Subject: Cordless robot for cleaning pool floors

Hello,

We supply a large pool equipment maker, which sells our cleaners under its own badge and reopens the price every year. We need a cordless robot for private pools whose owners don't want a cable in the water. The plan is 30,000 a year at a works cost of 75 euros, with room to give a little back at each round.

It should clean up to 60 m² of floor, down to 3 m, with slopes up to 15%, turning back at walls by itself. The label will read 7.4 V, 51 W at most, IP68 and two hours' running. It must charge overnight from our 8.4 V, 2 A charger, which has a 5.5 x 2.5 mm plug. Keep the battery under 100 Wh, as shipping gets harder above that. The water is chlorinated or salted, and up to 30 °C.

We want at least 80 litres a minute filtered, dirt of 0.2 mm held back, and room for 3 kg of wet debris. The dirt must stay inside when the robot stops. Owners empty it, and clear whatever jams, without tools.

On the shelf it may take up 430 x 400 x 270 mm, and it may weigh 6 kg dry. People fish it out by hand or with a pole hook while it is full of water, so the lifting point must take 100 N. Each fastening that the owner opens must hold 40 N. Anything standing up from the body must survive a sideways push of 30 N at its middle.

You have, as I understand it, your own moulding and assembly halls, a machine shop and a tool room. Foundries, sheet metal and press shops, rubber and foam converters, extruders, platers and electronics houses are within reach.

Please send a concept with your open risks.

Regards,
Purchasing, pool products

**Design reasoning**

**What has to move the robot**

At 3 m the water presses with 0.03 MPa. I estimate a submerged weight of 8 N, so a 15% slope asks 8 × 0.15 = 1.2 N. At 11 m/min, drag on about 0.05 m² of front is ½ × 1000 × 0.05 × 0.18² = 0.8 N. I need 2 N, plus something for rolling and brushes.

Driven wheels would do that with under half a watt. But they need a second motor, another sealed shaft, and electronics to detect walls and reverse. The pump already throws out water, and its jet can push. At 100 l/min through an outlet of about 860 mm² the water leaves at 1.9 m/s, and 1.67 kg/s × 1.9 m/s gives 3.2 N. At the 80 l/min asked for, the same outlet gives only 2.1 N, so thrust sizes the pump. At 75 euros I choose one motor and one jet.

**Turning back without a second motor**

The jet must swing half a turn at each wall. A servo would need its own seal and a wall sensor, so I let the water do it. The outlet sits in a turret that turns freely round the impeller. The swirl presses on eight louvres slanted 6° and always tries to turn it. The water leaves the impeller with at most 0.12 N m of swirl; I count on half, 0.06 N m. With 10 N on a PTFE washer, friction takes 10 × 0.1 × 7.6 mm = 8 N mm.

Two fins with floats decide when it may turn. While the robot travels, the stream leans them back, and a pawl on one fin's shaft holds a lug under the turret. At a wall the stream stops, the fins stand up, the lug slips free, and the turret swings to the other pawl. The lug pushes with 0.06 N m / 62.6 mm, about 1 N. On a plain pallet 23 mm from the fin's axis, friction of 0.2 would resist with 4.6 N mm. The float rights the fin with 20 N mm × sin(lean), only 5.2 N mm at 15°. So the lug gets an acetal roller, and the holding pallet slopes so that the lug helps the fin up. A first pallet works as a ramp: the lug itself leans the fin to 20°, and no speed is needed to start.

A robot that only shuttles would clean one lane. The front roller axle stands 1 mm higher than the rear one, so the chassis rocks on to whichever pair leads. The rear axle is skewed 3°, which bends every other run.

**Pump, battery and heat in one sealed can**

A 540 motor drives the 48 mm impeller through 13 and 81 teeth, a ratio of 6.23. At 2,430 rpm impeller and seals ask 0.12 N m. That is 0.021 N m at the motor with 92% gear efficiency, against 0.03 rated. Direct drive would run the lip seals on the 8 mm shaft at over 6 m/s; geared down they see 1.0 m/s. Two seals with grease between them keep the water out. A 696 ball bearing takes the thrust, and the outer ring of the 6900 above it slides.

Ten 18650 cells, two in series and five in parallel, suit the charger and give 7.4 V × 13 Ah = 96 Wh, just under the shipping limit.

At full power the motor turns about 51 − 0.021 × 1,585 rad/s = 18 W into heat inside a plastic housing. I clamp a 3 mm aluminium plate between the housing's halves and bed the motor's can in it. Its rim stands 8.5 mm past the round flange into the filtered stream. I estimate the can 30 K above the pool.

All leads end inside this housing and none crosses a joint. Motor and battery leads are 1.25 mm². The start button needs 7 N, since the water presses on its 12 mm cap with 3.4 N at 3 m. A relief valve vents a failing cell.

**Where the dirt goes**

Water enters through two mouths in the tray, whose lips hang 16 mm above the floor. Silicone flaps fall shut over them when the pump stops. The filter lies above the dirt, so the ring between sleeve and wall is the bin: 80,000 mm² × 57 mm = 4.6 litres, less under a litre for wheel wells, ballast and mouths. The mesh is 180 µm. Two drains in the floor open in air, and suction holds them shut at work. Two stainless plates of 110 x 50 x 5 mm keep the robot on the floor.

**Pieces and how they are made**

At 30,000 a year nearly every large piece is injection moulded, which asks for even walls and draft, mostly 1°. Shell, handle and sealed housing are PVC, which is cheap and stands pool water. The tray is clear polycarbonate, so that the owner sees when it is full; slides form its axle bores. Turret, skirt and fin arms are polycarbonate too. The wheels are polypropylene with TPE moulded on, which saves fitting tyres. Rollers and pawls are acetal, which runs wet without grease.

Moulded holes vary too much for an H7 bearing fit, so both bearing seats are bored afterwards, and two dowels line them up. The shafts are turned from 316; the pump's starts 0.05 mm under size and gets 25 µm of electroless nickel everywhere but in its thread. The cooling plate is blanked and anodised; flaps and meshes are die cut. Motor, cells, seals, bearings, switch, socket and screws are bought.

**Putting it together and opening it again**

The tray gets its drains, ballast, flaps, brushes, wheels and rollers. The shell gets its handle, then the fin shafts from inside and the arms from outside. The turret is screwed together through the skirt's collar, with at least 0.5 mm left round the collar for sand. The power unit is built, leak tested and screwed under the deck, and the impeller goes on from above.

The owner opens four latches, lifts the top off and pulls the filter out by two tabs. A 60° turn of the hatch in the turret bares the impeller.

**Check against the request**

- Shelf size of 430 x 400 x 270 mm: met. 384 x 355 x 240 mm with the fins lying back. Upright in the water they reach about 357 mm.
- Mass: met, 5.2 kg of the 6 allowed.
- Flow: to be tested; I estimate 98 l/min at 7.4 V and full power, and 93 at the 43 W to which the controller holds the robot.
- 3 kg of debris: met, with over 3.5 litres of room.
- Dirt of 0.2 mm: the mesh holds it, but the filter has no gasket, so leakage past its rims is to be tested.
- Dirt kept in at rest: to be tested on the flaps.
- Emptying without tools: met.
- Clearing jams without tools: missed in part. The hatch bares the impeller, but taking out the impeller, a wheel, a brush or a roller needs a tool. All four must get fastenings that open by hand and still hold 40 N, which will add cost. For each I still have to work out a catch or thumb screw that fits its room and doesn't shake loose. The model below has none of these fastenings yet; they must be in it before release.
- Two hours: to be tested. At 6.5 A the pack lasts two hours; at the full 51 W it would last only 113 minutes. So the controller holds the robot to 43 W, a tenth under the 96 / 2 = 48 W that would leave no reserve. That gives 96 / 43 = 2.2 hours, and a full discharge has to confirm the two hours. Power goes with the cube of the flow, so 98 × (43/51)^(1/3) = 93 l/min remain, and 3.2 × 0.93² = 2.8 N of thrust.
- Label of 7.4 V and 51 W: voltage met, power to be tested.
- Battery: met, 96 Wh.
- Overnight charge: met; the socket takes your plug, and 13 Ah at 2 A is 6.5 hours plus the taper.
- 60 m², slopes and turning at walls: to be tested. With little friction at the pawl and little drag on the fins it may turn back early on a full 15% climb. The slope of the holding pallet has to be worked out again for that case. Grit could hold the lug, so the controller rests the pump for 3 s every two minutes.
- IP68 at 3 m: to be tested. The case's roof sees 1.24 × 0.03 × (48.7/3)² = 10 MPa. The lip seals would wear a shaft of bare 316, at about 200 HV, and a leak there reaches the lithium cells. So the shaft's coat is high-phosphorus nickel, which has about 500 HV and withstands salt. A wear run has to show its life.
- Pool water up to 30 °C: to be tested on the motor's cooling, on the polycarbonate under stress, and on the acetal, which chlorine slowly attacks. Salt water may also pit the anodised cooling plate where it touches the stainless flange screws, 4 mm outside the O-rings, and a pit that reaches them would leak. Before release the screws must be insulated from the plate, or the plate made of another metal.
- Lifting at 100 N: to be tested on the shell's ledge and the rear latches. The handle spans 124 mm between its inner screws, so 100 × 124/4 = 3.1 N m, under 20 MPa.
- Latches at 40 N: 17 MPa in the claws; ribs, slots and the hatch's lugs to be tested.
- Sideways 30 N on a fin: met by the shafts, to be tested on arm and turret. At 165 mm from the pivot it makes 5 N m. In a 6 mm shaft that would be about 290 MPa at the flatted and drilled end, above the 205 MPa of annealed 316, and hard-drawn bar would have to be proved. So the fin shafts measure 8 mm: 290 × (6/8)³ = 122 MPa, which annealed bar stands. The arm's root, at an estimated 53 MPa, is close to its limit; if it bends or cracks, its 2.6 mm wall must be made thicker. The turret has to take the same push in a test.
- Cost: not costed, so the 75 euros aren't shown yet. Bought parts, mouldings and assembly time have to be priced, with the hand-opened fastenings included. The single motor, the reversal by water and the PVC housings serve it.

design.py (build123d, millimetres) builds the pieces and their assembly, and ends with product, the parts list, where each made piece names the folder of its shop programs. Its other words: bodies: what moves as one, the first standing still; joins: how the copies of a body hold; joints: a tree, each at 0 in the pose drawn; after: joints that move first; holds_by: the pair that keeps a setting, or hand, or load; stops: copies that meet at the end of a range; couples: gears, screws, belts and cables; followers: pushed along until they touch; rolls: how it runs on the floor; cables: drawn only; order: each copy with the way it comes from, and how far; show: about six seconds of the product at work; comes_out: pulls right out; along: threaded on before the wire is fixed; limbs: a latch, tab or flap that bends as part of its piece; yearly: how many are made in a year; spec: the ratings, loads, sizes and flows of such a product; drives: what moves each axis; tools: tool points with their payload. Part 1 of 3:

FILE: design.py
"""Cordless pool floor cleaner: one pump filters the water and drives the robot by the jet of a swivelling turret."""

import functools
from math import acos, asin, atan2, cos, degrees, hypot, radians, sin, tan

from build123d import *


# Pieces that stand on the turret's axis have their origin on the floor, so their z is the height in the product.
# A corner is (x, y) or (x, y, radius).
DRAFT, RIB_DRAFT, SHUT_DRAFT = 1, 0.6, 3  # the last for edges along which a mould's halves shut on each other
ROUND, ROOT = 1.5, 1  # radii in the inside corners of mouldings: between walls, and at the roots of thinner walls and bosses
PILOT = {2.9: 2.45, 3.5: 2.9}  # mouths of the cored holes for thread-forming screws
CLEAR = {2.9: 3.2, 3: 3.4, 3.5: 4}  # holes that screws pass through
DIAGONALS = (45, 135, 225, 315)

# Wheels and rollers
WHEEL_R, WHEEL_W, WHEEL_Y = 54, 24.5, 153
WHEEL_HUB, WHEEL_FACE_R, WHEEL_RING = 14.6, 40.8, (45, 47.8)
WHEEL_CAP_R, WHEEL_CAP_BORE, WHEEL_CAP_T, SNAP_BEAD = 14.5, 12.5, 1.8, 0.45
WHEEL_FINS, TREADS, TYRE_BORE = 20, 44, 48.6
AXLE_D, AXLE_L, AXLE_BOLT_L, WASHER_T = 8, 15, 30, 1.6  # a sleeve on an M6 bolt
ROLLER_R, ROLLER_W, ROLLER_X, ROLLER_Y, ROLLER_PIN, ROLLER_SPOKES = 21.5, 11, 170, 16, (4, 50), 5
ROCK, STEER = 1, 3  # the chassis rocks on to the leading rollers, as the front ones stand so much higher; the rear axle's skew bends every other run
ROLLER_HOLE, KNURL = ROLLER_PIN[0], (0.03, 2.5)

# Tray
TRAY_Z, TRAY_TOP, TRAY_WALL, LEDGE_Z = 25, 90, 3.5, 57
FLOOR_Z = TRAY_Z + 4
TRAY_OUTSIDE = [(0, TRAY_Z), (176.5, TRAY_Z, 5), (177.2, 53), (178.4, 56), (179.1, TRAY_TOP), (0, TRAY_TOP)]
TRAY_INSIDE = [(0, FLOOR_Z), (172.6, FLOOR_Z), (173, LEDGE_Z), (175.9, LEDGE_Z, ROOT), (176.4, TRAY_TOP + 1), (0, TRAY_TOP + 1)]
RAMP_X, RAMP_ANGLE = 153, 38
ARCH_R, WELL_X, WELL_Y = 61, 50, 150.6
SEAT_Y = (147.1, WHEEL_Y - 0.15 - WASHER_T)  # flat seats of the axle's two washers
ROLLER_BAY_X, ROLLER_BAY_Z, EAR_T = 144, 47.5, 3
SLEEVE_R, SLEEVE_TOP = 62.7, 86.5  # the filter stands on the sleeve and on the ledge
LEDGE_RIB_R, LEDGE_RIB_ANGLES = 169, (24, 45)  # ribs widen the ledge past the filter's side play
MOUTH_X, MOUTH, MOUTH_TOP, MOUTH_LIP_Z = 104, (20, 110), 40, 16
FLAP_T, FLAP_SCREW_X, FLAP_SCREW_Y, FLAP_ROOT_X, FLAP_OPEN = 1.5, 82, 36, 88, 45
BALLAST, BALLAST_CORNER, BALLAST_Y, BALLAST_Z, BALLAST_HOLES, BALLAST_HOLE_D = (110, 50, 5), 5, 106, 36, (-32, 32), 7.5
DRAIN_AT, DRAIN_PORT, DRAIN_R, DRAIN_T, DRAIN_ROOT, DRAIN_OPEN = (75, -120), (7, 19), 23, 1, 6, 25
SKID_Y, SKID_X = 73, 80
BRUSH_AT, BRUSH_ANGLE, BRUSH_Z, BRUSH_H, DENT_Z = 148, 225, 20.3, 11.4, 32
BRUSH_TILT, SPIGOT_D, SPIGOT_DRAFT = 2, 7.4, 2.6  # a brush leans outward, so that the floor drags its outer tuft and turns it
TUFT_BEND = 1.25  # the floor bends the outer tuft up by this angle, 1.3 mm at its tip; drawn straight
TUFTS, TUFT_D, TUFT_ROOT, TUFT_L, TUFT_DROOP, TUFT_Z, TUFT_POSE = 3, 3, 6.5, 70, 20.5, 5.8, -91
SWEEPER_AT, SWEEPER_ANGLE, SWEEPER_SCREWS, SWEEPER_T = (101, -88), -20, ((-8, 7), (8, 7)), 3
FLUTES, FLUTE_W, FLUTE_Z = (57.5, 65), 19, 35  # U-shaped flutes in the wall beside each wheel: angles, width, bottom
ARCH_LIP_X, WALL_RIB_ANGLE = 65.5, 24  # a lip along each wheel well, and a rib under each end of the aprons

# Latches
LATCH_R, LATCH_Z, LATCH_W, LATCH_PIN, LATCH_OPEN = 182, 62, 42, (3, 50), 25
LATCH_HOLE, LATCH_FACE, LATCH_T, LATCH_TAIL, TONGUE_LIFT = LATCH_PIN[0], 1.7, 3, -15, 8.5
NOTCH_W, NOTCH_R, NOTCH_Z, BARB_R, BARB, BARB_RAMP = 24, 171, 101, 175, 1.2, 60
CLAW_Z, CLAW_FLOOR, CLAW_SLOTS = (95, 99.5), 178.8, ((111, 118.5), (137.5, 145))  # the slots run along X, between these Y

# Shell
SHELL_WALL, BAND_WALL, RECESS_WALL = 4, 3.4, 3
RIM_Z, APRON_Z, APRON_Y, APRON_STEP, DECK_Z = 87, 54, 68, 0.3, 146.5
DECK_UNDER = DECK_Z - SHELL_WALL
SHELL_R, SHELL_FLAT_Y, BAND_DRAFT = 183.4, 177.8, 0.8
SHELL_TOP = [(0, 40), (193, 40), (193, 98), (158.5, 118.5, 24), (153.8, 134.5, 6), (149, 141.2, 6), (122, DECK_Z, 120), (0, DECK_Z)]
BULGE_R, BULGE_BLEND = 68, 20
TRIM = [(151.9, 134.5), (153.9, 134.5), (153.85, 135.2), (149.5, 141.2), (147.8, 141.2), (147.85, 140)]
GRIP_R, GRIP_W, GRIP_ANGLE, HANDLE_ANGLE = 121, 22, 39, 60
GRIP_Z, GRIP_GAP, HANDLE_R, HANDLE_Z, HANDLE_WALL = 111, 90, 130, 130, 3  # the grip is open to the rear under the handle, for fingers, a hook or a cord
HANDLE = [(HANDLE_R + 0.1, HANDLE_Z), (155.1, HANDLE_Z), *SHELL_TOP[4:6], (HANDLE_R + 0.4, 144.8, 2)]
HANDLE_SCREWS = [(141.5, side * angle) for angle in (26, 52) for side in (1, -1)]  # radius, angle
THROAT_R, PORT_END, PORT_W, LOBES = 73.5, 92, 18, 12
SKIRT_SCREW_R, SKIRT_SPIGOT, MOUNT_R, MOUNT_Z, MOUNT_CUP = 80, 1, 98, 129, 2
SKIRT_SLOT = 1.2  # the skirt's spigots and screws lie in radial slots, so much longer than wide, which centre it however the two pieces shrink
SEAL_WALL, RIM_RIB_ANGLES = (3, 5.4), (0, 25, 60, 120, 155, 180, 205, 240, 300, 335)  # the wall's faces, inward of the filter's edge
SEAL_ROOT_X = 28  # the groove between that wall and a wheel well's is rounded so far to each side
DECK_RIB_ANGLES = (60, 120, 135, 157.5, 180, 202.5, 225, 240, 300)

# Filter
FILTER_R, FILTER_WALL, MESH_T, FILTER_HUB_R, FILTER_SPOKES = 174.4, 3.4, 0.5, 63.5, 12
FILTER_TOP, FILTER_NOTCH = TRAY_TOP - MESH_T, (65.4, 146.6)
FILTER_RING_R, FILTER_RING_W, TAB, TAB_SLOT = 122, 8, (24, 2.8, 20), 4.4  # two tabs to lift it by stand on its middle ring
MESH_R, MESH_HOLE_R, MESH_NOTCH = FILTER_R - 1.5, FILTER_HUB_R + 1, (FILTER_NOTCH[0] + 1.5, FILTER_NOTCH[1] - 1.5)

# Fins; arm, float and guard are drawn in (x, z) of the product, with their height outward from its middle plane
PIVOT, FIN_UPRIGHT, FIN_RANGE, FIN_LEAN = (-19, 132), 68, 95, (28, 24)  # at 11 m/min the stream leans a fin so far against its pallet, to the rear and to the front
FIN_SHAFT_D, FIN_SHAFT_Y, FIN_FLAT, FIN_FLAT_L = 8, (70, 164), 3.1, (5.8, 10.2)
POCKET_R, POCKET_Y, POCKET_END = 20.5, 153.6, -6.1  # the arm's nose swings in this pocket and stops at its end
BEARING_RIB_Y, BEARING_RIB_W = (76, 80.2), 16
REST_PEG, REST_PEG_D, REST_PEG_Y = (13, 142), 9, 148
ARM_Y, ROOT_RIM_Y, BLADE_Y, ARM_T, ARM_RIM_T, ARM_RIM_Y, ARM_SWEEP, ARM_HUB_D = 166.5, 158.5, 127.5, 2.6, 2.8, 120.5, 20, 15
ARM = [(-39.5, 112.5, 8), (-13, 128.3, 30), (42, 123, 45), (70, 143, 10), (92, 143, 40), (162, 156, 47), (181.5, 199.5, 62), (181.5, 235.5, 8),
       (106, 238.5, 56), (77, 211, 25), (64, 175, 30), (16, 154, 90), (-37, 147.5, 18)]
ARM_FACE = [(-90, 60), (260, 60), (260, BLADE_Y), (86, BLADE_Y, 8), (62, 152, 35), (32, ARM_Y, 70), (-90, ARM_Y)]  # (along the sweep, height)
ARM_EDGE = [(-90, 60), (260, 60), (260, ARM_RIM_Y), (82, ARM_RIM_Y, 14), (58, 145, 35), (26, ROOT_RIM_Y, 60), (-90, ROOT_RIM_Y)]
ARM_RIBS, ARM_CROSS_RIB = [(68, 184), (74, 193), (78, 202), (82, 211)], (57, 150, 175)
VANE, VANE_Y = ((87, 167), (180, 226)), 94
FLOAT = [(88, 145.5, 7), (160, 158, 45), (179, 200, 60), (179, 232, 7), (118, 235, 50), (88, 210, 6)]
FLOAT_Y, FLOAT_WALL, FLOAT_PEGS = 143, 3.7, ((120, 215), (150, 180))  # the wall sets the lift: it rights a fin with 20 N mm x sin(lean)
GUARD_SPAN = [(99, 222), (92, 234), (92, 250), (195, 250), (195, 160), (170, 160), (150, 178), (150, 222)]
GUARD_CLIPS = [(116, 236, 12), (158, 236.5, -2), (181.5, 212, 90)]  # x, z, direction of the rim
ARM_GATE, GATE_POCKET = (225.2, 4.4, 2.2), 0.7  # z, width and height of the gate on the arm's trailing edge; a pocket in the guard takes its stub
PAWL_Y, PALLET_T, PAWL_HUB_D = (61.2, 67.2, 69.2, 75.6), 2.4, 13  # the pallets' tips, the plate's faces, the hub's end
# Each pawl has two pallets, bent ribs for the roller on the turret's lug. The first is a ramp: the lug itself leans the fin to 20 degrees, and drops on to the second.
# That holds it while the stream keeps the fin past 15 degrees, and slopes so that the lug helps the float to right the fin at a wall, on a 15% slope too.
# Three points of each rib's middle line: radius, and the fin's lean to the rear at which the point lies in the lug's way
PALLETS = {"near": (((9.5, -32), (11.5, -15), (15.5, 3)), ((24.6, 16), (23.4, 35), (21.7, 53))),
           "far": (((26, 42), (24.6, 18), (19.5, -7)), ((9.6, -18), (10.1, -30), (10.8, -42)))}
PAWL_SEAT = PAWL_Y[1] + 1  # of its screw's head
PAWL_PLATES = {"near": ((7, -135), (12.5, -50), (27.5, 11), (26.5, 36), (24.5, 58), (7, 115)),
               "far": ((7, -150), (14.5, -57), (22.5, -13), (27.2, 13), (28.2, 32), (28.4, 47), (7, 110))}  # corners, given like the ribs' points

# Skirt and turret
SKIRT_WALL, COLLAR_Z, COLLAR_BORE = 2.4, 178.3, 58.5
SKIRT_OUTSIDE = [(0, DECK_Z), (77.5, DECK_Z), (75.6, 154), (67.2, 171), (67, COLLAR_Z, 1), (0, COLLAR_Z)]
LOBE_CENTRE, LOBE, PETAL = (61.5, 135), [(0, -15.6), (36.4, -14.2, 10.5), (38.4, 0, 22), (36.4, 14.2, 10.5), (0, 15.6)], (85, 21)
TURRET_POSE, LOUVRE_SLANT = -29, 6
BASE_Z, CAP_Z, CAP_TOP, CAP_WALL, EYE_R = 178.9, 181, 205.5, 2.5, 19
CAP_OUTSIDE = [(0, CAP_Z), (61.5, CAP_Z), (61.5, CAP_Z + 1), (57.5, CAP_TOP, 13), (0, CAP_TOP)]  # an upright land at the rim, on which the gate is cut flush
OUTLET_X, OUTLET_Y, LOUVRES, LOUVRE_X, LOUVRE_PITCH = 65.5, 28, 8, 59.2, 5.7
POST_R, POST_ANGLES = 52.5, (40, 118, 180, 242, 320)
HATCH_R, HATCH_RIM_R, HATCH_Z, KNOB_R, KNOB_TOP = 24.6, 27.5, 200.6, 14, 208
KNOB_Z, KNOB_DISH = HATCH_Z + 1.6, KNOB_TOP - 0.4
BAYONET_R, BAYONET_W, BAYONET_Z, BAYONET_RAMP, BAYONET_TURN = 26.8, 12, 202.5, 2.3, 60
RING_Z, RING_R, RING_RIB, LUG_ANGLE, LUG_R, LUG_ARM_W = 173, 62.5, (55.8, 58.2, 4), 7, (55, 60), (8, 14)
LUG_ROLLER, LUG_PIN, LUG_PLAY, LUG_KNURL_L = (7, 5), (2, 10), 0.15, 4  # diameter and length

# Power unit
SHAFT_Z = (132.8, 137.5, 145, 151, 157.5, 180, 189.5, 196)  # foot; where gear seat, collar, bearing seat, seal track, taper and flat begin; top
JOURNAL_D, SHAFT_D, COLLAR_D, BEARING_D, TIP_D = 6, 8, 12, 10, 7  # each step passes what sits nearer the collar with room
UPPER_SEAT, UPPER_W, END_FLOAT = 22.01, 6, 0.5  # H7 for the bearing 6900, whose outer ring slides under a shoulder; bored after moulding, like the lower seat
LOWER_SEAT, LOWER_W = 15.01, 5  # H7 for the bearing 696, which locates the shaft: the impeller's thrust holds it on its seat's floor
SEAT_TOP, SEAT_FLOOR = SHAFT_Z[3] + UPPER_W + END_FLOAT, SHAFT_Z[1] - LOWER_W
DOWEL, DOWELS, DOWEL_DEEP = (4, 12), ((0, 32), (4, -32)), 8  # their holes are reamed in the same holding as the bearings' seats
DOWEL_SEAT = 3.97  # the dowels are pressed into the motor case, and slide in the motor plate
GEAR_FLAT, IMPELLER_FLAT, IMPELLER_R, IMPELLER_TOP, VANES = 3.3, 2.8, 24, 199.5, 7
IMPELLER_VANE = [(15.7, -0.4), (18.2, -6.1, 46), (19.4, -12.4), (21.2, -12), (20, -5.6, 47.5), (17.3, 0.4)]  # swept back, so that it meets the water edge on
IMPELLER_DECK, SHROUD_Z, GEAR_Z = IMPELLER_TOP - 2, (182, 184), (SHAFT_Z[1] + 1.2, SHAFT_Z[2] - 0.2)
MODULE, PINION_TEETH, WHEEL_TEETH, SHIFT, BACKLASH = 0.6, 13, 81, 0.3, 0.08
MOTOR_X = MODULE * (PINION_TEETH + WHEEL_TEETH) / 2
PLATE_Z, PLATE_T, PLATE_R, PLATE_SCREW_R, PLATE_SCREW_ANGLES = 131, 3, 48.3, 41, (50, 135, 225, 310)
PINION_Z, PINION_W, PINION_BORE = PLATE_Z + 5.5, 7.5, 3.15
SEAL, SEAL_Z, NECK_Z, NECK_R, DOME_Z, CASE_WALL = (16, 5), 159.7, 171, 11.5, 166, 3.5
THRUST, THRUST_Z = (10.5, 20, 2), NECK_Z - 1  # the PTFE washer that carries the turret against the suction, and covers the seals
TURRET_HUB = (NECK_R + 2.4, THRUST_Z + THRUST[2])  # radius, bearing face
TUB_Z, TUB_TOP, FLANGE_T, FLANGE_R, FLANGE_SCREW_R, FLANGE_SCREWS = 34, 98, 4.4, 79.5, 74, 8
COOLER_R, COOLER_T, COOLER_GAP = 88, 3, 0.2  # the plate between tub and case takes the motor's heat out to its wet rim
FLANGE_Z, FLANGE_PEG_D, FLANGE_PEG_ANGLES = TUB_TOP + COOLER_T, 4, (22.5, 157.5)
TUB_FLOOR, O_RING, O_RING_DEEP = TUB_Z + CASE_WALL, (132, 2), 1.5
CELL_D, CELL_PITCH, PACK_X, PACK_H, PAD_T = 18.9, 18.5, -13, 72, 4
PACK_POSTS = ((PACK_X, -24), (PACK_X, 24))
BUTTON_AT, SOCKET_AT, VALVE_AT, ELECTRODES = (-42.8, 11.5), (-42.8, -14), (31, 0), ((15, -48), (15, 48))
ELECTRODE_L, ELECTRODE_SEAT, ELECTRODE_RING, TAG = 12, TUB_FLOOR + 3, (4, 1), (7, 0.3, 5.5, 8.5, 3.5)  # tag: ring, sheet, bend, tail, width
SOCKET_FLANGE, SOCKET_NOSE = (17, 2), (14, 6)
PLUGS = {"battery": (43, 17, 180), "motor": (43, -17, 180), "charger": (23.5, -33, 180), "water": (15.3, 21, 0), "heat": (15.3, -8, 0), "switch": (27, 32, 0)}  # x, y, turn
SMALL_PLUGS = ("charger", "water", "heat")
VH_PITCH, VH_HIGH, XH_PITCH, XH_HIGH = 3.96, 16.5, 2.5, 9.8  # JST VH and XH, mated
BOARD = [(10, -38, 2), (36, -38, 2), (52, -20, 2), (52, 20, 2), (36, 38, 2), (10, 38, 2)]
BOARD_Z, BOARD_T, BOARD_HOLES, BOARD_HOLE_D = 47, 1.6, ((14.5, -33.5), (14.5, 33.5), (47.5, 0)), 3.2
MOTOR_D, MOTOR_L, MOTOR_SHAFT, MOTOR_SHAFT_L, MOTOR_BOSS, MOTOR_SCREW_Y = 35.8, 50, 3.175, 13, (13, 4.5), 12.5  # 540 can

UP = (Align.CENTER, Align.CENTER, Align.MIN)
DOWN = (Align.CENTER, Align.CENTER, Align.MAX)
CUT, KEEP = Mode.SUBTRACT, Mode.INTERSECT


def polar(radius, angle):
    return radius * cos(radians(angle)), radius * sin(radians(angle))


def rect(x0, x1, y0, y1, radius=0):
    return [(x0, y0, radius), (x1, y0, radius), (x1, y1, radius), (x0, y1, radius)]


def sketch(corners, z=0, inset=0, on_axis=False):
    """A face through corners at height z, drawn in by inset."""
    points = [Vector(c[0], c[1], z) for c in corners]
    sense = 1 if sum(p.cross(q).Z for p, q in zip(points, points[1:] + points[:1])) > 0 else -1
    ends = []
    for k, point in enumerate(points):
        a, b = (point - points[k - 1]).normalized(), (points[(k + 1) % len(points)] - point).normalized()
        turn = atan2(a.cross(b).Z, a.dot(b))
        corner = point + Vector(-a.Y - b.Y, a.X + b.X) * (sense * inset / (1 + a.dot(b)))
        if on_axis and point.X == 0:
            corner = Vector(0, corner.Y, z)
        if len(corners[k]) > 2 and corners[k][2]:
            radius = max(corners[k][2] - inset * (1 if turn * sense > 0 else -1), 0.3)
            reach, rise = radius * tan(abs(turn) / 2), radius * (1 / cos(turn / 2) - 1)
            ends.append((corner - a * reach, corner + (b - a).normalized() * rise, corner + b * reach))
        else:
            ends.append((corner,))
    edges = []
    for here, after in zip(ends, ends[1:] + ends[:1]):
        if len(here) == 3:
            edges.append(Edge.make_three_point_arc(*here))
        edges.append(Edge.make_line(here[-1], after[0]))
    return Face(Wire(edges))


def section(corners, inset=0):
    """A half section (radius, z) to revolve about Z."""
    return Plane.XZ * sketch(corners, inset=inset, on_axis=True)


def walls(corners, z0, z1, draft=DRAFT, inset=0):
    """The two sketches of a drafted wall: as given at z0, narrower at z1."""
    return [sketch(corners, z0, inset), sketch(corners, z1, inset + abs(z1 - z0) * tan(radians(draft)))]


def prism(corners, z0, z1, draft=DRAFT, inset=0):
    return Solid.make_loft([face.outer_wire() for face in walls(corners, z0, z1, draft, inset)], ruled=True)


def turned(corners, inset=0):
    return Solid.revolve(section(corners, inset), 360, Axis.Z)


def peg(diameter, z0, z1, at=(0, 0), draft=RIB_DRAFT):
    """A round boss or hole: its diameter at z0, narrower at z1."""
    tip = diameter / 2 - abs(z1 - z0) * tan(radians(draft))
    return Pos(*at) * turned([(0, z0), (diameter / 2, z0), (tip, z1), (0, z1)])


def d_peg(diameter, flat, z0, z1):
    """A round with one flat on its +Y side."""
    return peg(diameter, z0, z1, draft=0) - prism(rect(-diameter, diameter, flat, diameter), min(z0, z1) - 1, max(z0, z1) + 1, 0)


def bent_slot(radius, width, angle, z):
    """The outline of a slot with round ends that follows a circle to both sides of +X."""
    at = lambda r, a: Vector(*polar(r, a), z)
    inner, outer = radius - width / 2, radius + width / 2
    tip = lambda side: at(radius, side * angle) + Vector(*polar(width / 2, side * (angle + 90)))
    return Wire([Edge.make_three_point_arc(at(outer, -angle), at(outer, 0), at(outer, angle)), Edge.make_three_point_arc(at(outer, angle), tip(1), at(inner, angle)),
                 Edge.make_three_point_arc(at(inner, angle), at(inner, 0), at(inner, -angle)), Edge.make_three_point_arc(at(inner, -angle), tip(-1), at(outer, -angle))])


def tapped_hole(sizes, z, way):
    """Thread, tap drill and its 140 degree point, from z along way."""
    thread, drill, tapped, drilled = sizes
    steps = [(0, 0), (thread / 2, 0), (thread / 2, tapped), (drill / 2, tapped), (drill / 2, drilled), (0, drilled + drill / 2 * tan(radians(20)))]
    return turned([(r, z + way * depth) for r, depth in steps])


def creases(part, where):
    """The edges at which two faces meet at an angle, and whose points lie where the test says."""
    normals = {}
    for face in part.faces():
        for edge in face.edges():
            if edge.length > 0.01 and all(where(edge @ t) for t in (0.1, 0.5, 0.9)):
                normals.setdefault(edge, []).append(face.normal_at(edge @ 0.5))
    return [edge for edge, pair in normals.items() if pair[0].get_angle(pair[-1]) > 20]


def level(point, z):
    return abs(point.Z - z) < 0.01


def off_axis(point, x=0, y=0):
    return hypot(point.X - x, point.Y - y)


def ring_at(part, z, radius, centres=((0, 0),)):
    """The creases at height z that run round the centres at about that radius."""
    return creases(part, lambda p: level(p, z) and any(abs(off_axis(p, *at) - radius) < 0.6 for at in centres))


def rounded(shape, radius, where):
    """The shape with those of its creases rounded that lie where the test says."""
    return shape.solid().fillet(radius, creases(shape.solid(), where))


def footed(shape, z, way, radius):
    """A wall or boss with a fillet round its root, where it leaves the face at z along way."""
    box = shape.bounding_box()
    land = prism(rect(box.min.X - 2 * radius, box.max.X + 2 * radius, box.min.Y - 2 * radius, box.max.Y + 2 * radius), z, z - way * 0.5, 0)
    return rounded(shape + land, radius, lambda p: level(p, z) and box.min.X - radius < p.X < box.max.X + radius and box.min.Y - radius < p.Y < box.max.Y + radius)


def around(angles, shape):
    return [Rot(0, 0, angle) * shape for angle in angles]


def evenly(count, start=0):
    return [start + 360 * k / count for k in range(count)]


def both_sides(shape):
    return [shape, shape.mirror(Plane.XZ)]


def both_ends(shape):
    return around((0, 180), shape)


SIDE = Rot(90, 0, 0)  # (x, z, height) of a side view to the product's near side


# ---------------------------------------------------------------- shell


def shell_plan(inset=0, top=150):
    """The band's drafted outline: round, with a flat at each wheel."""
    round_band = peg(2 * (SHELL_R - inset), APRON_Z, top, draft=BAND_DRAFT)
    return round_band & prism(rect(-200, 200, -SHELL_FLAT_Y, SHELL_FLAT_Y), APRON_Z, top, BAND_DRAFT, inset)


def shell_body(inset=0, band_inset=0):
    """Band, shoulder and deck, swelling over each wheel."""
    radius = BULGE_R - inset
    on_bulge = lambda edge: all(abs(hypot((edge @ t).X, (edge @ t).Z - WHEEL_R) - radius) < 0.01 for t in (0.1, 0.5, 0.9))
    with BuildPart() as body:
        revolve(section(SHELL_TOP, inset), Axis.Z)
        add(Pos(0, 0, WHEEL_R) * SIDE * Rot(0, 0, -90) * peg(2 * radius, -200, 200, draft=0))
        add(shell_plan(inset - 8), mode=KEEP)
        fillet([e for e in body.edges().filter_by(on_bulge) if abs((e @ 0.5).Y) < SHELL_FLAT_Y - inset + 3 and (e @ 0.5).Z > 100 - inset], BULGE_BLEND + inset)
        add(shell_plan(band_inset), mode=KEEP)
    return body.part


def handle_sector(z, inset=0):
    """The part of the deck's rim that the handle takes, from z up; its step in the shell is drafted the other way."""
    draft = DRAFT if inset >= 0 else -DRAFT
    wedge = prism([(0, 0), polar(200, -HANDLE_ANGLE), (260, 0), polar(200, HANDLE_ANGLE)], z, 150, draft, inset)
    return wedge - peg(2 * (HANDLE_R + inset), z, 150, draft=-draft)


def grip_recess(wall=0):
    """The grip with the handle's step; with wall, what backs them."""
    grip = Solid.make_loft([bent_slot(GRIP_R, GRIP_W + 2 * wall + more, GRIP_ANGLE, z) for z, more in ((GRIP_Z - wall, 0), (150, 2))], ruled=True)
    gap = prism(rect(GRIP_R, 200, -GRIP_GAP / 2, GRIP_GAP / 2), GRIP_Z - wall, 150, -2, -wall)
    grip = rounded(grip, ROUND + wall, lambda p: level(p, GRIP_Z - wall))
    gap = rounded(gap, ROUND + wall, lambda p: level(p, GRIP_Z - wall) and abs(p.Y) > GRIP_GAP / 2 - 1)
    step = handle_sector(HANDLE_Z - wall, -wall - 0.15)
    if not wall:
        return grip.fuse(gap, step)
    in_shell = lambda p: p.Z < 149 and p.X < NOTCH_R and off_axis(p) < 199
    return rounded(grip.fuse(gap, rounded(step, wall, in_shell)), SHELL_WALL / 2, in_shell)


def shell_recesses(wall=0):
    """Latch notches, and the pockets of the arms' noses and rest pegs; with wall, what backs them."""
    notch = prism(rect(NOTCH_R, 200, -NOTCH_W / 2, NOTCH_W / 2, 3), NOTCH_Z - wall, 125, -2, -wall)
    x, z = PIVOT
    radius = POCKET_R + wall * 0.65
    nose = [(x - radius - 1, 160), (x - radius, z - radius, radius * 0.99), (POCKET_END + wall, z - radius, 6 + wall), (POCKET_END + wall + 1, 160)]
    pocket = SIDE * prism(nose, 140, 175, 0) & prism(rect(-60, 20, -ARM_Y - 1, -0.4 - POCKET_Y), z - radius - 1, 160, -DRAFT, -wall * 1.1)
    seat = prism(rect(REST_PEG[0] - 8.5, REST_PEG[0] + 6, -170, 1 - REST_PEG_Y, 2), REST_PEG[1] - REST_PEG_D / 2 - wall, 150, -2, -wall * 0.7)
    return [*around(DIAGONALS, notch), *both_sides(pocket), *both_sides(seat)]


def claw_slots():
    """The two slots of the latch between +X and +Y."""
    beyond_floor = Rot(0, 0, DIAGONALS[0]) * prism(rect(CLAW_FLOOR, 260, -80, 80), 90, 105, 0)
    return [Plane.YZ * prism(rect(y0, y1, *CLAW_Z, 1), 2 ** 0.5 * CLAW_FLOOR - y1 - 1, 160, -RIB_DRAFT) & beyond_floor for y0, y1 in CLAW_SLOTS]


def barb_back(depth, play=0):
    """Radius and height on the slope that keeps a latch shut, so deep under the notch's floor."""
    return BARB_R + play - depth / tan(radians(BARB_RAMP)), NOTCH_Z - depth


def fin_bore(out=170):
    return SIDE * peg(FIN_SHAFT_D + 0.3, BEARING_RIB_Y[0] - 2, out, PIVOT, 0)


def radial_slot(width, z0, z1, draft):
    """For the skirt's spigot or screw on +X."""
    outline = rect(SKIRT_SCREW_R - (width + SKIRT_SLOT) / 2, SKIRT_SCREW_R + (width + SKIRT_SLOT) / 2, -width / 2, width / 2, width / 2 - 0.2)
    return prism(outline, z0, z1, draft)


def under_edge(out=200):
    """All that lies under the shell's edge: an apron at each end, an arch over each wheel."""
    foot = APRON_Y - (RIM_Z - APRON_Z) * tan(radians(SHUT_DRAFT))  # the aprons' sides lean
    side = [(foot, APRON_Z, 10), (APRON_Y, RIM_Z, 3), (out, RIM_Z), (out, -WHEEL_R)]
    edge = Plane.YZ * prism(side + [(-c[0], *c[1:]) for c in side[::-1]], -out, out, 0)
    return edge.fuse(*both_sides(SIDE * peg(2 * ARCH_R, 170, out, (0, WHEEL_R), 0)))


@functools.cache
def make_shell():
    with BuildPart() as room:
        add(shell_body(SHELL_WALL, BAND_WALL))
        fillet(creases(room, lambda p: p.Z > RIM_Z), SHELL_WALL / 2)
        add(grip_recess(RECESS_WALL), mode=CUT)
        fillet(creases(room, lambda p: p.Z > RIM_Z), ROUND)
        # a wall stands on the filter's rim all round, so that the pump draws through the mesh only; its root is rounded where it stands tallest, along the wheel wells
        add(filter_outline(SEAL_WALL[0], TRAY_TOP, 145, -RIB_DRAFT) - filter_outline(SEAL_WALL[1], TRAY_TOP, 145, RIB_DRAFT), mode=CUT)
        outer, inner = (FILTER_NOTCH[1] - inset for inset in SEAL_WALL)
        fillet(creases(room, lambda p: p.Z > 100 and abs(abs(p.Y) - inner) < 1 and abs(p.X) < FILTER_NOTCH[0] + 8), ROOT)
        span = prism(rect(-SEAL_ROOT_X, SEAL_ROOT_X, outer - 1, outer + 6), 120, 145, -DRAFT)
        groove = rounded(room.part & span, ROOT, lambda p: p.Z > 121 and p.Y < outer + 1 and abs(p.X) < SEAL_ROOT_X)
        add(both_sides(span), mode=CUT)
        add(both_sides(groove))
        add(shell_recesses(RECESS_WALL), mode=CUT)
        # walls of the wheel wells, which stand on those of the tray
        well = rect(-WELL_X, WELL_X, -200, -WELL_Y - 0.2, 1)
        add(both_sides(prism(well, TRAY_TOP, 145, -RIB_DRAFT, -2.2) - prism(well, TRAY_TOP, 145, RIB_DRAFT)), mode=CUT)
        # ribs stand on the tray's rim, and blocks back the claws' slots
        add(around(RIM_RIB_ANGLES, prism(rect(FILTER_R - 4, 190, -0.9, 0.9), TRAY_TOP, 120, -RIB_DRAFT)), mode=CUT)
        add(around(DIAGONALS, prism(rect(CLAW_FLOOR - 2.2, 190, -26.5, 26.5), CLAW_Z[0] - 2.5, 110, -RIB_DRAFT)), mode=CUT)
        # inner bearings of the fin shafts, and bosses for the power unit
        rib = rect(PIVOT[0] - BEARING_RIB_W / 2, PIVOT[0] + BEARING_RIB_W / 2, -BEARING_RIB_Y[1], -BEARING_RIB_Y[0])
        add(both_sides(prism(rib, PIVOT[1] - 7.5, DECK_Z, -RIB_DRAFT)), mode=CUT)
        add(around(DIAGONALS, peg(8, MOUNT_Z, DECK_Z, (MOUNT_R, 0), -RIB_DRAFT)), mode=CUT)
        add(around(DECK_RIB_ANGLES, prism(rect(MOUNT_R + 3, 165, -1, 1), MOUNT_Z + MOUNT_CUP + 0.5, DECK_Z, -RIB_DRAFT)), mode=CUT)  # ribs under the deck
    with BuildPart() as shell:
        add(shell_body())
        add(peg(2 * (SHELL_R + APRON_STEP), APRON_Z, RIM_Z, draft=BAND_DRAFT) & prism(rect(-200, 200, -APRON_Y - 5, APRON_Y + 5), APRON_Z, RIM_Z, 0))
        add([grip_recess(), *shell_recesses()], mode=CUT)
        add(room.part, mode=CUT)
        add(under_edge(), mode=CUT)
        # the water's way up: a throat, and a port under each lobe
        add(peg(2 * THROAT_R, DECK_UNDER - 0.1, DECK_Z + 1), mode=CUT)
        add(around(evenly(LOBES), prism(rect(50, PORT_END, -PORT_W / 2, PORT_W / 2, 8), DECK_UNDER - 0.1, DECK_Z + 1)), mode=CUT)
        add(around(DIAGONALS, radial_slot(CLEAR[2.9], DECK_UNDER - 1, DECK_Z + 1, 0)), mode=CUT)
        add(around(DIAGONALS, radial_slot(7.2, DECK_Z, DECK_Z - SKIRT_SPIGOT - 0.1, RIB_DRAFT)), mode=CUT)
        add([peg(CLEAR[3.5], HANDLE_Z - RECESS_WALL, HANDLE_Z, polar(*at), 0) for at in HANDLE_SCREWS], mode=CUT)
        add(around(DIAGONALS, peg(PILOT[3.5], MOUNT_Z, DECK_UNDER + 1.5, (MOUNT_R, 0))), mode=CUT)
        add(both_sides(fin_bore(POCKET_Y + 1)), mode=CUT)
        add([slot for one in claw_slots() for side in both_sides(one) for slot in both_ends(side)], mode=CUT)
        dent = [(BARB_R - 3, NOTCH_Z + 0.3), (BARB_R - 2.9, NOTCH_Z - BARB - 0.3), barb_back(BARB + 0.3, 0.05), barb_back(-0.3, 0.05)]
        add(around(DIAGONALS, SIDE * prism(dent, -6, 6, 0)), mode=CUT)  # for the latch's barb
        add(trim_arc([(TRIM[0][0] - 0.05, TRIM[0][1]), (160, TRIM[0][1]), (160, 145), (TRIM[4][0] - 0.15, 145), (TRIM[5][0] - 0.08, TRIM[5][1] - 0.05)], 0.1), mode=CUT)
    return shell.part


def make_handle():
    """The rear rim of the deck: a ribbed channel that bridges the grip."""
    with BuildPart() as room:
        add(turned(SHELL_TOP, HANDLE_WALL) & handle_sector(HANDLE_Z, HANDLE_WALL))
        fillet(creases(room, lambda p: p.Z > HANDLE_Z + 0.1), ROUND)
        add(around(range(-39, 40, 13), prism(rect(HANDLE_R, 160, -0.8, 0.8), HANDLE_Z, 150, -RIB_DRAFT)), mode=CUT)
        add([peg(7.4, HANDLE_Z, 150, polar(*at), -RIB_DRAFT) for at in HANDLE_SCREWS], mode=CUT)
    with BuildPart() as handle:
        revolve(section(HANDLE), Axis.Z)
        add(handle_sector(HANDLE_Z), mode=KEEP)
        add(room.part, mode=CUT)
        add([peg(PILOT[3.5], HANDLE_Z, HANDLE_Z + 10.7, polar(*at)) for at in HANDLE_SCREWS], mode=CUT)
    return handle.part


def trim_arc(corners, more=0):
    """The front half of a ring."""
    return turned(corners) & prism(rect(-200, more - 1, -200, 200), TRIM[0][1] - 1, 150, -DRAFT if more else DRAFT)


def make_trim():
    with BuildPart() as trim:
        revolve(section(TRIM), Axis.Z)
        loft(walls(rect(-200, -1, -200, 200), TRIM[0][1] - 1, 150), ruled=True, mode=KEEP)
        add(both_sides(fin_bore()), mode=CUT)
        under_seam = turned([(0, TRIM[0][1]), *[(r - 0.3, z - 0.2) for r, z in TRIM[2:4]], (0, TRIM[3][1] - 0.2)])
        add(prism(rect(-160, -140, -0.4, 0.4), TRIM[2][1], 145, -DRAFT) - under_seam, mode=CUT)  # seam at the front
    return trim.part


# ---------------------------------------------------------------- tray and filter


def wheel_well(wall=0):
    radius = ARCH_R + wall
    arch = [(-radius - 1.5, 10), (radius + 1.5, 10), (radius - 1.4, WHEEL_R + radius, radius - 2), (1.4 - radius, WHEEL_R + radius, radius - 2)]
    lean = Pos(0, -WELL_Y, WHEEL_R) * Rot(0.7, 0, 0) * Pos(0, WELL_Y, -WHEEL_R)
    return lean * SIDE * prism(arch, WELL_Y - wall, 200, 0)


def brush_at():
    return polar(BRUSH_AT, BRUSH_ANGLE)


def brush_axes():
    """Each brush's axis, from the underside of its hub."""
    return [Rot(0, 0, turn) * Pos(*brush_at(), BRUSH_Z) * Rot(BRUSH_TILT, 0, 0) for turn in (0, 180)]


def roller_axles():
    """The middles of the front and the rear axle, with X pointing away from the robot."""
    return [Rot(0, 0, 180) * Pos(ROLLER_X, 0, ROLLER_R + ROCK), Pos(ROLLER_X, 0, ROLLER_R) * Rot(0, 0, STEER)]


def at_axles(shape):
    """A shape drawn at the rear, on a square axle, at both axles as they stand."""
    return [axle * Pos(-ROLLER_X, 0, -ROLLER_R) * shape for axle in roller_axles()]


def at_drains(shape):
    return both_ends(Pos(*DRAIN_AT) * shape)


def drain_ports():
    """The six windows of each drain."""
    spokes = around((30, 90, 150), prism(rect(-DRAIN_R, DRAIN_R, -1.2, 1.2), TRAY_Z, FLOOR_Z, DRAFT))
    ring = peg(2 * DRAIN_PORT[1], TRAY_Z, FLOOR_Z, draft=-DRAFT) - peg(2 * DRAIN_PORT[0], TRAY_Z, FLOOR_Z, draft=DRAFT)
    return [port for window in ring.cut(*spokes).solids() for port in at_drains(window)]


def tray_recesses(wall=0):
    """Wheel wells, ramps and roller bays at the ends, and the dents over the brushes; with wall, what backs them."""
    ramp = SIDE * prism([(RAMP_X - 20, TRAY_Z - 20 * tan(radians(RAMP_ANGLE))), (200, 0), (200, TRAY_Z + (200 - RAMP_X) * tan(radians(RAMP_ANGLE)))], -200, 200, 0, -wall)
    half = ROLLER_Y + ROLLER_W / 2 + 0.5
    bay = prism(rect(ROLLER_BAY_X, 210, -half, half, 2), ROLLER_BAY_Z + wall, 10, -RIB_DRAFT, -wall * 0.9)
    dent = Pos(*brush_at()) * turned([(0, 10), (46, 10), (46, TRAY_Z - 6), (16, DENT_Z, 12), (0, DENT_Z)], -wall)
    bay = rounded(bay, ROUND + wall * 0.9, lambda p: level(p, ROLLER_BAY_Z + wall) and p.X < 209)
    well = rounded(wheel_well(wall * 0.97), ROUND + wall, lambda p: p.Y > wall - WELL_Y - 2 and p.Z > 11)
    return [*both_sides(well), *both_ends(ramp), *at_axles(bay), *both_ends(dent)]


def flutes(radius, inset=0):
    half, top = FLUTE_W / 2, LEDGE_Z + 1
    outline = [(0.5 - half, FLUTE_Z, 6), (half - 0.5, FLUTE_Z, 6), (half, top + inset), (-half, top + inset)]
    flute = Plane.YZ * prism(outline, 165, 185, 0, inset) & peg(2 * radius, top, FLUTE_Z - 1)
    return around([side * angle + end for angle in FLUTES for side in (1, -1) for end in (0, 180)], flute)


def latch_ribs():
    """The two ribs that carry a latch's pin."""
    edge = [(170, 30), (176, 30), (LATCH_R + 3.6, LATCH_Z - 7, 6), (LATCH_R + 4.1, TRAY_TOP + 5), (170, TRAY_TOP + 5)]
    rib = prism(rect(170, 200, LATCH_W / 2 + 0.6, LATCH_W / 2 + 3.2), 28, RIM_Z - 0.3, -0.55) & SIDE * prism(edge, -40, 40, 0)
    return both_sides(Pos(0, 0.2) * rib)


def sweeper_places():
    return [Rot(0, 0, turn) * Pos(*SWEEPER_AT, TRAY_Z) * Rot(0, 0, SWEEPER_ANGLE) for turn in (0, 180)]


MOUTH_OUTLINE = rect(MOUTH_X - MOUTH[0] / 2, MOUTH_X + MOUTH[0] / 2, -MOUTH[1] / 2, MOUTH[1] / 2, 6)


def mouth(inset=0):
    return prism(MOUTH_OUTLINE, MOUTH_TOP, MOUTH_LIP_Z - 1, -DRAFT, inset)


def sleeve_bore():
    return peg(2 * SLEEVE_R, SLEEVE_TOP, TRAY_Z - 1, draft=-RIB_DRAFT)


def axle_bore(out=160):
    return SIDE * peg(6.4, SEAT_Y[0] - 2, out, (0, WHEEL_R), 0)

@functools.cache
def tray_blank():
    flap_screws = [(x * FLAP_SCREW_X, y * FLAP_SCREW_Y) for x in (1, -1) for y in (1, -1)]
    ballast_screws = [(x, side * BALLAST_Y) for x in BALLAST_HOLES for side in (1, -1)]
    sweeper_screws = [tuple((place * Pos(*at)).position)[:2] for place in sweeper_places() for at in SWEEPER_SCREWS]
    brushes = [tuple(axis.position)[:2] for axis in brush_axes()]
    with BuildPart() as room:
        revolve(section(TRAY_INSIDE), Axis.Z)
        add(tray_recesses(TRAY_WALL), mode=CUT)
        fillet(creases(room, lambda p: p.Z < LEDGE_Z - 0.01), ROUND)
        add([flute.cut(*both_sides(wheel_well(TRAY_WALL + 0.6))) for flute in flutes(174.1, 2)])
        # sleeve round the power unit, collars of the two mouths, seats and bosses
        add(peg(2 * (SLEEVE_R + 2.9), SLEEVE_TOP, TRAY_Z, draft=-RIB_DRAFT), mode=CUT)
        add(both_ends(mouth(-2.4)), mode=CUT)
        fillet(creases(room, lambda p: level(p, FLOOR_Z) and abs(p.X) < MOUTH_X + MOUTH[0] and abs(p.Y) < SKID_Y), ROUND)
        ledge_rib = prism(rect(LEDGE_RIB_R, 175, -0.8, 0.8), LEDGE_Z, TRAY_Z, -RIB_DRAFT)
        add(around([side * angle + end for angle in LEDGE_RIB_ANGLES for side in (1, -1) for end in (0, 180)], ledge_rib), mode=CUT)
        add(both_sides(prism(rect(-7, 7, -WELL_Y, -SEAT_Y[0]), WHEEL_R - 7, WHEEL_R + 7, 0)), mode=CUT)
        add([peg(7, MOUTH_TOP, TRAY_Z, at, -DRAFT) for at in flap_screws], mode=CUT)
        add([peg(9, BALLAST_Z, TRAY_Z, at, -DRAFT) + peg(BALLAST_HOLE_D - 0.3, BALLAST_Z, BALLAST_Z + BALLAST[2] - 0.5, at) for at in ballast_screws], mode=CUT)
        add(at_drains(peg(6.5, TRAY_Z + 13, TRAY_Z, draft=-DRAFT)), mode=CUT)
        add([peg(6.5, TRAY_Z + 13, TRAY_Z, at, -DRAFT) for at in sweeper_screws], mode=CUT)
        fillet([*ring_at(room, FLOOR_Z, 3.7, flap_screws), *ring_at(room, FLOOR_Z, 4.6, ballast_screws), *ring_at(room, FLOOR_Z, 3.4, sweeper_screws)], ROOT)
    with BuildPart() as tray:
        revolve(section(TRAY_OUTSIDE), Axis.Z)
        add(flutes(178.35))
        proud = turned([(170, TRAY_Z + 5), (178.4, TRAY_Z + 5), (179.1, TRAY_TOP), (170, TRAY_TOP)])
        add([one for side in both_sides(prism(rect(0, ARCH_LIP_X, 150, 190), TRAY_Z, TRAY_TOP, -RIB_DRAFT) & proud) for one in both_ends(side)])
        add([one for side in both_sides(Rot(0, 0, WALL_RIB_ANGLE) * prism(rect(165, 190, -0.7, 0.7), TRAY_Z, LEDGE_Z, -RIB_DRAFT) & proud) for one in both_ends(side)])
        add(tray_recesses(), mode=CUT)
        add([one for rib in latch_ribs() for one in around(DIAGONALS, rib)])
        ear = [(ROLLER_X - 24, ROLLER_BAY_Z + 1), (ROLLER_X - 4, ROLLER_R - 5.6, 5), (ROLLER_X + 5, ROLLER_R - 5.6, 5), (ROLLER_X + 6, ROLLER_BAY_Z + 1)]
        for y in (ROLLER_Y + ROLLER_W / 2 + 0.7, ROLLER_Y - ROLLER_W / 2 - 0.7 - EAR_T + 0.4):
            blade = prism(rect(130, 190, y, y + EAR_T - 0.4), ROLLER_R - 6, ROLLER_BAY_Z + 1, -0.55) & SIDE * prism(ear, -40, 40, 0)
            add([one for side in both_sides(blade) for one in at_axles(side)])
        boss = [(ROLLER_X - 4, ROLLER_R - 4, 3.9), (ROLLER_X + 4, ROLLER_R - 4, 3.9), (ROLLER_X + 4.5, ROLLER_BAY_Z), (ROLLER_X - 4.5, ROLLER_BAY_Z)]  # round the pin's ends; it runs up the ear
        boss = prism(rect(130, 190, ROLLER_PIN[1] / 2 - 1, ROLLER_PIN[1] / 2 + 0.8), ROLLER_R - 6, ROLLER_BAY_Z, -0.55) & SIDE * prism(boss, -40, 40, 0)
        add([one for side in both_sides(boss) for one in at_axles(side)])
        add(both_sides(SIDE * peg(14, WELL_Y - 1, SEAT_Y[1], (0, WHEEL_R), 0)))
        spigot = peg(SPIGOT_D, -1, BRUSH_H + 2, draft=-SPIGOT_DRAFT)
        add([axis * spigot & peg(20, BRUSH_Z - 0.4, DENT_Z + 1, at) for axis, at in zip(brush_axes(), brushes)])  # spigots of the brushes
        add(both_sides(prism(rect(-SKID_X, SKID_X, SKID_Y - 1, SKID_Y + 1, 0.9), TRAY_Z + 1, TRAY_Z - 3, 2)))  # skids
        add(both_ends(prism(MOUTH_OUTLINE, TRAY_Z + 1, MOUTH_LIP_Z, DRAFT, -3)))  # lips bring the suction down to the floor
        fillet(creases(tray, lambda p: level(p, TRAY_Z) and abs(abs(p.X) - MOUTH_X) < MOUTH[0] and abs(p.Y) < MOUTH[1] / 2 + 4), ROUND)
        fillet(creases(tray, lambda p: level(p, TRAY_Z) and abs(p.X) < SKID_X + 1 and abs(abs(p.Y) - SKID_Y) < 1.5), ROOT / 2)
        add(room.part, mode=CUT)
        add(sleeve_bore(), mode=CUT)
        add(both_sides(prism(rect(-2, 2, SLEEVE_R - 1, SLEEVE_R + 5), SLEEVE_TOP + 1, SLEEVE_TOP - 2)), mode=CUT)  # air leaves the electrodes here, under the filter
        add(both_ends(mouth()), mode=CUT)
        add([peg(PILOT[2.9], MOUTH_TOP, FLOOR_Z - 1, at) for at in flap_screws], mode=CUT)
        add([peg(PILOT[3.5], BALLAST_Z + BALLAST[2] - 0.5, TRAY_Z + 2, at) for at in ballast_screws], mode=CUT)
        add([*drain_ports(), *at_drains(peg(PILOT[2.9], TRAY_Z, TRAY_Z + 11.8))], mode=CUT)
        add([peg(PILOT[2.9], TRAY_Z, TRAY_Z + 11, at) for at in sweeper_screws], mode=CUT)
        add([peg(PILOT[2.9], BRUSH_Z - 0.4, DENT_Z + 1, at) for at in brushes], mode=CUT)
        add(both_sides(axle_bore()), mode=CUT)
    return tray.part


def make_tray():
    with BuildPart() as tray:
        add(tray_blank())
        add(around(DIAGONALS, SIDE * peg(LATCH_HOLE, -30, 30, (LATCH_R, LATCH_Z), 0)), mode=CUT)
        add([axle * SIDE * peg(ROLLER_HOLE, -30, 30, draft=0) for axle in roller_axles()], mode=CUT)
    return tray.part


def filter_outline(inset, z0, z1, draft):
    """Round, and notched at the wheel wells."""
    notch = prism(rect(-FILTER_NOTCH[0], FILTER_NOTCH[0], FILTER_NOTCH[1], 200, 0), z0, z1, -draft, -inset)
    return peg(2 * (FILTER_R - inset), z0, z1, draft=draft).cut(*both_sides(notch))


def filter_body(inset=0, top=FILTER_TOP):
    return filter_outline(inset, LEDGE_Z, top, RIB_DRAFT)


def filter_tabs():
    length, thick, high = TAB
    blade = prism(rect(-length, length, -thick / 2, thick / 2), FILTER_TOP, FILTER_TOP + high)
    outline = [(-length / 2, FILTER_TOP), (length / 2, FILTER_TOP), (length / 2 - 1, FILTER_TOP + high, 6), (1 - length / 2, FILTER_TOP + high, 6)]
    return both_sides(Pos(0, FILTER_RING_R) * (blade & SIDE * prism(outline, -5, 5, 0)))


def nut_arches(out=150):
    return both_sides(SIDE * peg(17, 135, out, (0, WHEEL_R + 1), 0))


@functools.cache
def make_filter_frame():
    under = SLEEVE_TOP
    with BuildPart() as windows:
        add(filter_body(9, TRAY_TOP))
        add(peg(2 * (FILTER_HUB_R + 11), under - 1, TRAY_TOP, draft=0), mode=CUT)
        revolve(section(rect(FILTER_RING_R - FILTER_RING_W / 2, FILTER_RING_R + FILTER_RING_W / 2, under - 1, TRAY_TOP)), Axis.Z, mode=CUT)
        add(around(evenly(FILTER_SPOKES, 15), prism(rect(60, 180, -3, 3), under - 1, TRAY_TOP, 0)), mode=CUT)
    with BuildPart() as frame:
        add(filter_body())
        add(filter_body(FILTER_WALL, under), mode=CUT)
        add(windows.part, mode=CUT)
        add(peg(2 * FILTER_HUB_R, under - 1, TRAY_TOP, draft=0), mode=CUT)
        # ribs under the spokes, and an arch over each axle nut
        add([one & filter_body(1) for one in around(evenly(FILTER_SPOKES, 15), prism(rect(FILTER_HUB_R + 4.5, 180, -1, 1), under + 1, under - 7, DRAFT))])
        add(nut_arches(), mode=CUT)
        add(filter_tabs())
    return frame.part


def make_filter_mesh():
    with BuildPart() as mesh:  # woven 180 um mesh, whose threads lie in the frame's top face, as a plain sheet on that face
        with BuildSketch(Plane.XY.offset(FILTER_TOP)):
            Circle(MESH_R)
            Circle(MESH_HOLE_R, mode=CUT)
            with Locations((0, MESH_NOTCH[1] + 20), (0, -MESH_NOTCH[1] - 20)):
                Rectangle(2 * MESH_NOTCH[0], 40, mode=CUT)
            with Locations((0, FILTER_RING_R), (0, -FILTER_RING_R)):
                SlotCenterToCenter(TAB[0], TAB_SLOT, mode=CUT)
        extrude(amount=MESH_T)
    return mesh.part


FLAP = rect(FLAP_SCREW_X - 7, MOUTH_X + MOUTH[0] / 2 + 4, -MOUTH[1] / 2 - 4, MOUTH[1] / 2 + 4, 6)


def make_flap():
    with BuildPart() as flap:
        extrude(sketch(FLAP), FLAP_T)
        with Locations(*[(FLAP_SCREW_X, side * FLAP_SCREW_Y) for side in (1, -1)]):
            Hole(CLEAR[2.9] / 2)
    return flap.part


DRAIN_MESH_HOLE = 7.2


def make_drain_mesh():
    with BuildPart() as mesh:
        Cylinder(DRAIN_R, MESH_T, align=UP)
        Hole(DRAIN_MESH_HOLE / 2)
    return mesh.part


def make_drain_flap():
    """The suction holds it on the tray's underside; in air, the water's weight folds its two wings down."""
    with BuildPart() as flap:
        Cylinder(DRAIN_R, DRAIN_T, align=UP)
        Hole(CLEAR[2.9] / 2)
    return flap.part


def make_ballast():
    with BuildPart() as plate:
        with BuildSketch():
            RectangleRounded(BALLAST[0], BALLAST[1], BALLAST_CORNER)
        extrude(amount=BALLAST[2])
        with Locations(*[(x, 0) for x in BALLAST_HOLES]):
            Hole(BALLAST_HOLE_D / 2)
    return plate.part


def make_sweeper():
    """A foot under the tray with three rubber fingers."""
    with BuildPart() as sweeper:
        extrude(sketch(rect(-14, 14, -3, 12, 2)), -SWEEPER_T, dir=(0, 0, 1))
        for start, end in ((-13.5, -9.5), (-6.5, 2.5), (4, 13.5)):
            loft(walls(rect(start, end, -2, 1.6), -SWEEPER_T, -TRAY_Z, 3), ruled=True)
        with Locations(*SWEEPER_SCREWS):
            Hole(CLEAR[2.9] / 2)
    return sweeper.part


# ---------------------------------------------------------------- latch, wheels, brushes


def latch_pin_bore(start, end):
    return Rot(0, 90, 0) * peg(LATCH_PIN[0] + 0.25, start, end, draft=0)


def latch_window():
    """The opening under the tongue's arm, through which the mould reaches the barb."""
    arm, tip, front = NOTCH_Z - LATCH_Z + 0.3, barb_back(BARB)[0] - LATCH_R, LATCH_FACE + LATCH_T + 2
    lean, draft = ((front - tip) * tan(radians(angle)) for angle in (SHUT_DRAFT, RIB_DRAFT))
    ends = [sketch(rect(-5, 5, arm - 2.8, arm), tip), sketch(rect(-5 - lean, 5 + lean, arm - 2.8 - lean, arm + draft), front)]
    return Solid.make_loft([face.outer_wire() for face in ends], ruled=True)


@functools.cache
def make_latch():
    """X along the pin, Y up, Z outward."""
    half, front = LATCH_W / 2, LATCH_FACE + LATCH_T
    claw_y, arm_y, reach = CLAW_Z[0] - LATCH_Z, NOTCH_Z - LATCH_Z + 0.2, LATCH_R - CLAW_FLOOR - 0.5
    right = [(half, LATCH_TAIL, 4), (half, claw_y + 3.4, 1.5), (half - 6, claw_y + 3.4, 1.5), (half - 7, 21, 1.5), (10.5, 21, 1.5), (10, arm_y + 3.4, 4)]
    with BuildPart() as latch:
        extrude(sketch(right + [(-x, y, r) for x, y, r in right[::-1]], LATCH_FACE), LATCH_T, dir=(0, 0, 1))
        cheek = Rot(0, 90, 0) * prism([(-2, -9), (3.2, -2.5, 3), (3.2, 3, 3), (0.5, 9), (0.3, 23), (-2, 23.5)], -half, half, 0)
        for side in (1, -1):
            add(cheek & prism(rect(side * (half - 3.2), side * half, -14, 30), LATCH_FACE, -5))
            claw = prism(rect(side * (half - 5.5), side * (half - 1), claw_y, claw_y + 2.6), LATCH_FACE, -reach, RIB_DRAFT)
            add(claw - Rot(0, 90, 0) * prism([(reach - 1.1, claw_y), (reach + 0.1, claw_y), (reach + 0.1, claw_y + 0.6)], -half, half, 0))  # with a lead-in
        # the tongue's arm reaches into the shell's notch and snaps in with its barb, whose sloped back lets go at a pull of 20 N
        loft(walls(rect(-5.5, 5.5, arm_y, arm_y + 1.7), LATCH_FACE, BARB_R - LATCH_R - 2.7, RIB_DRAFT), ruled=True)
        add(latch_window(), mode=CUT)
        barb = [barb_back(-0.6), barb_back(BARB), (BARB_R - 1.3, NOTCH_Z - BARB), (BARB_R - 2.6, NOTCH_Z + 0.35), (BARB_R - 2.6, NOTCH_Z + 0.6)]
        add(Rot(0, 90, 0) * prism([(LATCH_R - r, z - LATCH_Z) for r, z in barb], -4.5, 4.5, 0))
        for y in (LATCH_TAIL + 2.5, -2, 6):
            loft(walls(rect(2.5 - half, half - 2.5, y - 0.7, y + 0.7), front, front + 1.4, 3), ruled=True)
        loft(walls(rect(-0.7, 0.7, -2, 17), front, front + 1.2, 3), ruled=True)
        for y in (13, 25):
            loft(walls(rect(-8.5, 8.5, y - 0.7, y + 0.7), front, front + 1, 3), ruled=True)
        loft(walls(rect(-7, 7, arm_y + 1.2, arm_y + 3), front, front + 2.5, 3), ruled=True)  # lip for the finger
        add(latch_pin_bore(-LATCH_W, LATCH_W), mode=CUT)
    return latch.part


WHEEL_STEP, TYRE_SHOULDER, RING_UNDER, WHEEL_RIM_R = WHEEL_W - 4, WHEEL_W - 5, WHEEL_W - 2.2, 44.6
CAP_SEAT = WHEEL_W - WHEEL_CAP_T
WHEEL_FIN = [(43, 3), (TYRE_BORE + 1, 3), (TYRE_BORE + 1.2, TYRE_SHOULDER), (WHEEL_RING[1] + 0.15, RING_UNDER), (WHEEL_RING[1] - 0.5, WHEEL_W - 1.5), (43, WHEEL_W - 1.5)]


@functools.cache
def make_wheel():
    bore, groove = WHEEL_CAP_BORE, CAP_SEAT - 3.4
    body = [(AXLE_D / 2 + 0.24, 0.5), (AXLE_D / 2 + 0.7, 0), (7, 0), (7.2, WHEEL_HUB - 2.6), (bore + 2.6, WHEEL_HUB - 2.6), (bore + 2.8, CAP_SEAT - 2), (WHEEL_CAP_R + 2.4, CAP_SEAT - 1),
            (38, CAP_SEAT - 1), (38.1, WHEEL_STEP - 2.6), (41.5, WHEEL_STEP - 2.6), (41.8, 0), (WHEEL_RIM_R - 0.4, 0), (WHEEL_RIM_R, WHEEL_STEP), (WHEEL_FACE_R + 0.1, WHEEL_STEP), (WHEEL_FACE_R, WHEEL_W),
            (WHEEL_CAP_R + 0.5, WHEEL_W), (WHEEL_CAP_R + 0.4, CAP_SEAT), (bore + 0.4, CAP_SEAT), (bore + 0.03, CAP_SEAT - 0.6), (bore, groove + 0.7), (bore + SNAP_BEAD + 0.03, groove + 0.7),
            (bore + SNAP_BEAD, groove - 0.6), (bore - 0.1, groove - 1.6), (bore - 0.15, WHEEL_HUB), (AXLE_D / 2 + 0.1, WHEEL_HUB)]
    with BuildPart() as wheel:
        revolve(section(body), Axis.Z)
        revolve(section(rect(*WHEEL_RING, RING_UNDER, WHEEL_W)), Axis.Z)
        with PolarLocations(0, 6):  # spokes
            add(prism(rect(6, 43, -0.7, 0.7), 3, CAP_SEAT - 0.5, -RIB_DRAFT) - peg(2 * bore + 3, WHEEL_HUB - 1.5, WHEEL_W, draft=0) - turned(rect(39, 50, WHEEL_STEP - 1, WHEEL_W)))
        with PolarLocations(0, WHEEL_FINS):  # fins that carry the ring and key the tyre
            add(prism(rect(40, 52, -0.8, 0.8), 3, WHEEL_W - 1.5, -RIB_DRAFT) & turned(WHEEL_FIN))
    return wheel.part


TYRE = [(TYRE_BORE + 0.2, 0), (WHEEL_R - 0.6, 0, 3), (WHEEL_R, TYRE_SHOULDER), (WHEEL_R - 0.3, WHEEL_W, 2.5), (WHEEL_FACE_R - 1, WHEEL_W), (WHEEL_FACE_R - 1, WHEEL_STEP - 1), (43, WHEEL_STEP - 1),
        (43, WHEEL_STEP - 2), (TYRE_BORE - 0.2, WHEEL_STEP - 2)]


@functools.cache
def make_tyre():
    with BuildPart() as tyre:
        revolve(section(TYRE), Axis.Z)
        with PolarLocations(0, TREADS):
            add(prism(rect(WHEEL_R - 2.2, WHEEL_R + 3, -1.5, 1.5), -1, TYRE_SHOULDER - 0.5), mode=CUT)
        add(make_wheel(), mode=CUT)
    return tyre.part


def make_wheel_cap():
    skirt, groove = WHEEL_CAP_BORE - 0.05, -3.4
    with BuildPart() as cap:
        revolve(section([(0, 0), (skirt - 1.4, 0), (skirt - 1.3, groove - 1.4), (skirt - 0.2, groove - 1.4), (skirt + SNAP_BEAD, groove - 0.3), (skirt + SNAP_BEAD, groove + 0.65), (skirt, groove + 0.65),
                         (skirt, 0), (WHEEL_CAP_R, 0), (WHEEL_CAP_R - 0.05, WHEEL_CAP_T, 0.5), (10, WHEEL_CAP_T), (9.7, WHEEL_CAP_T - 0.4), (0, WHEEL_CAP_T - 0.4)]), Axis.Z)
    return cap.part
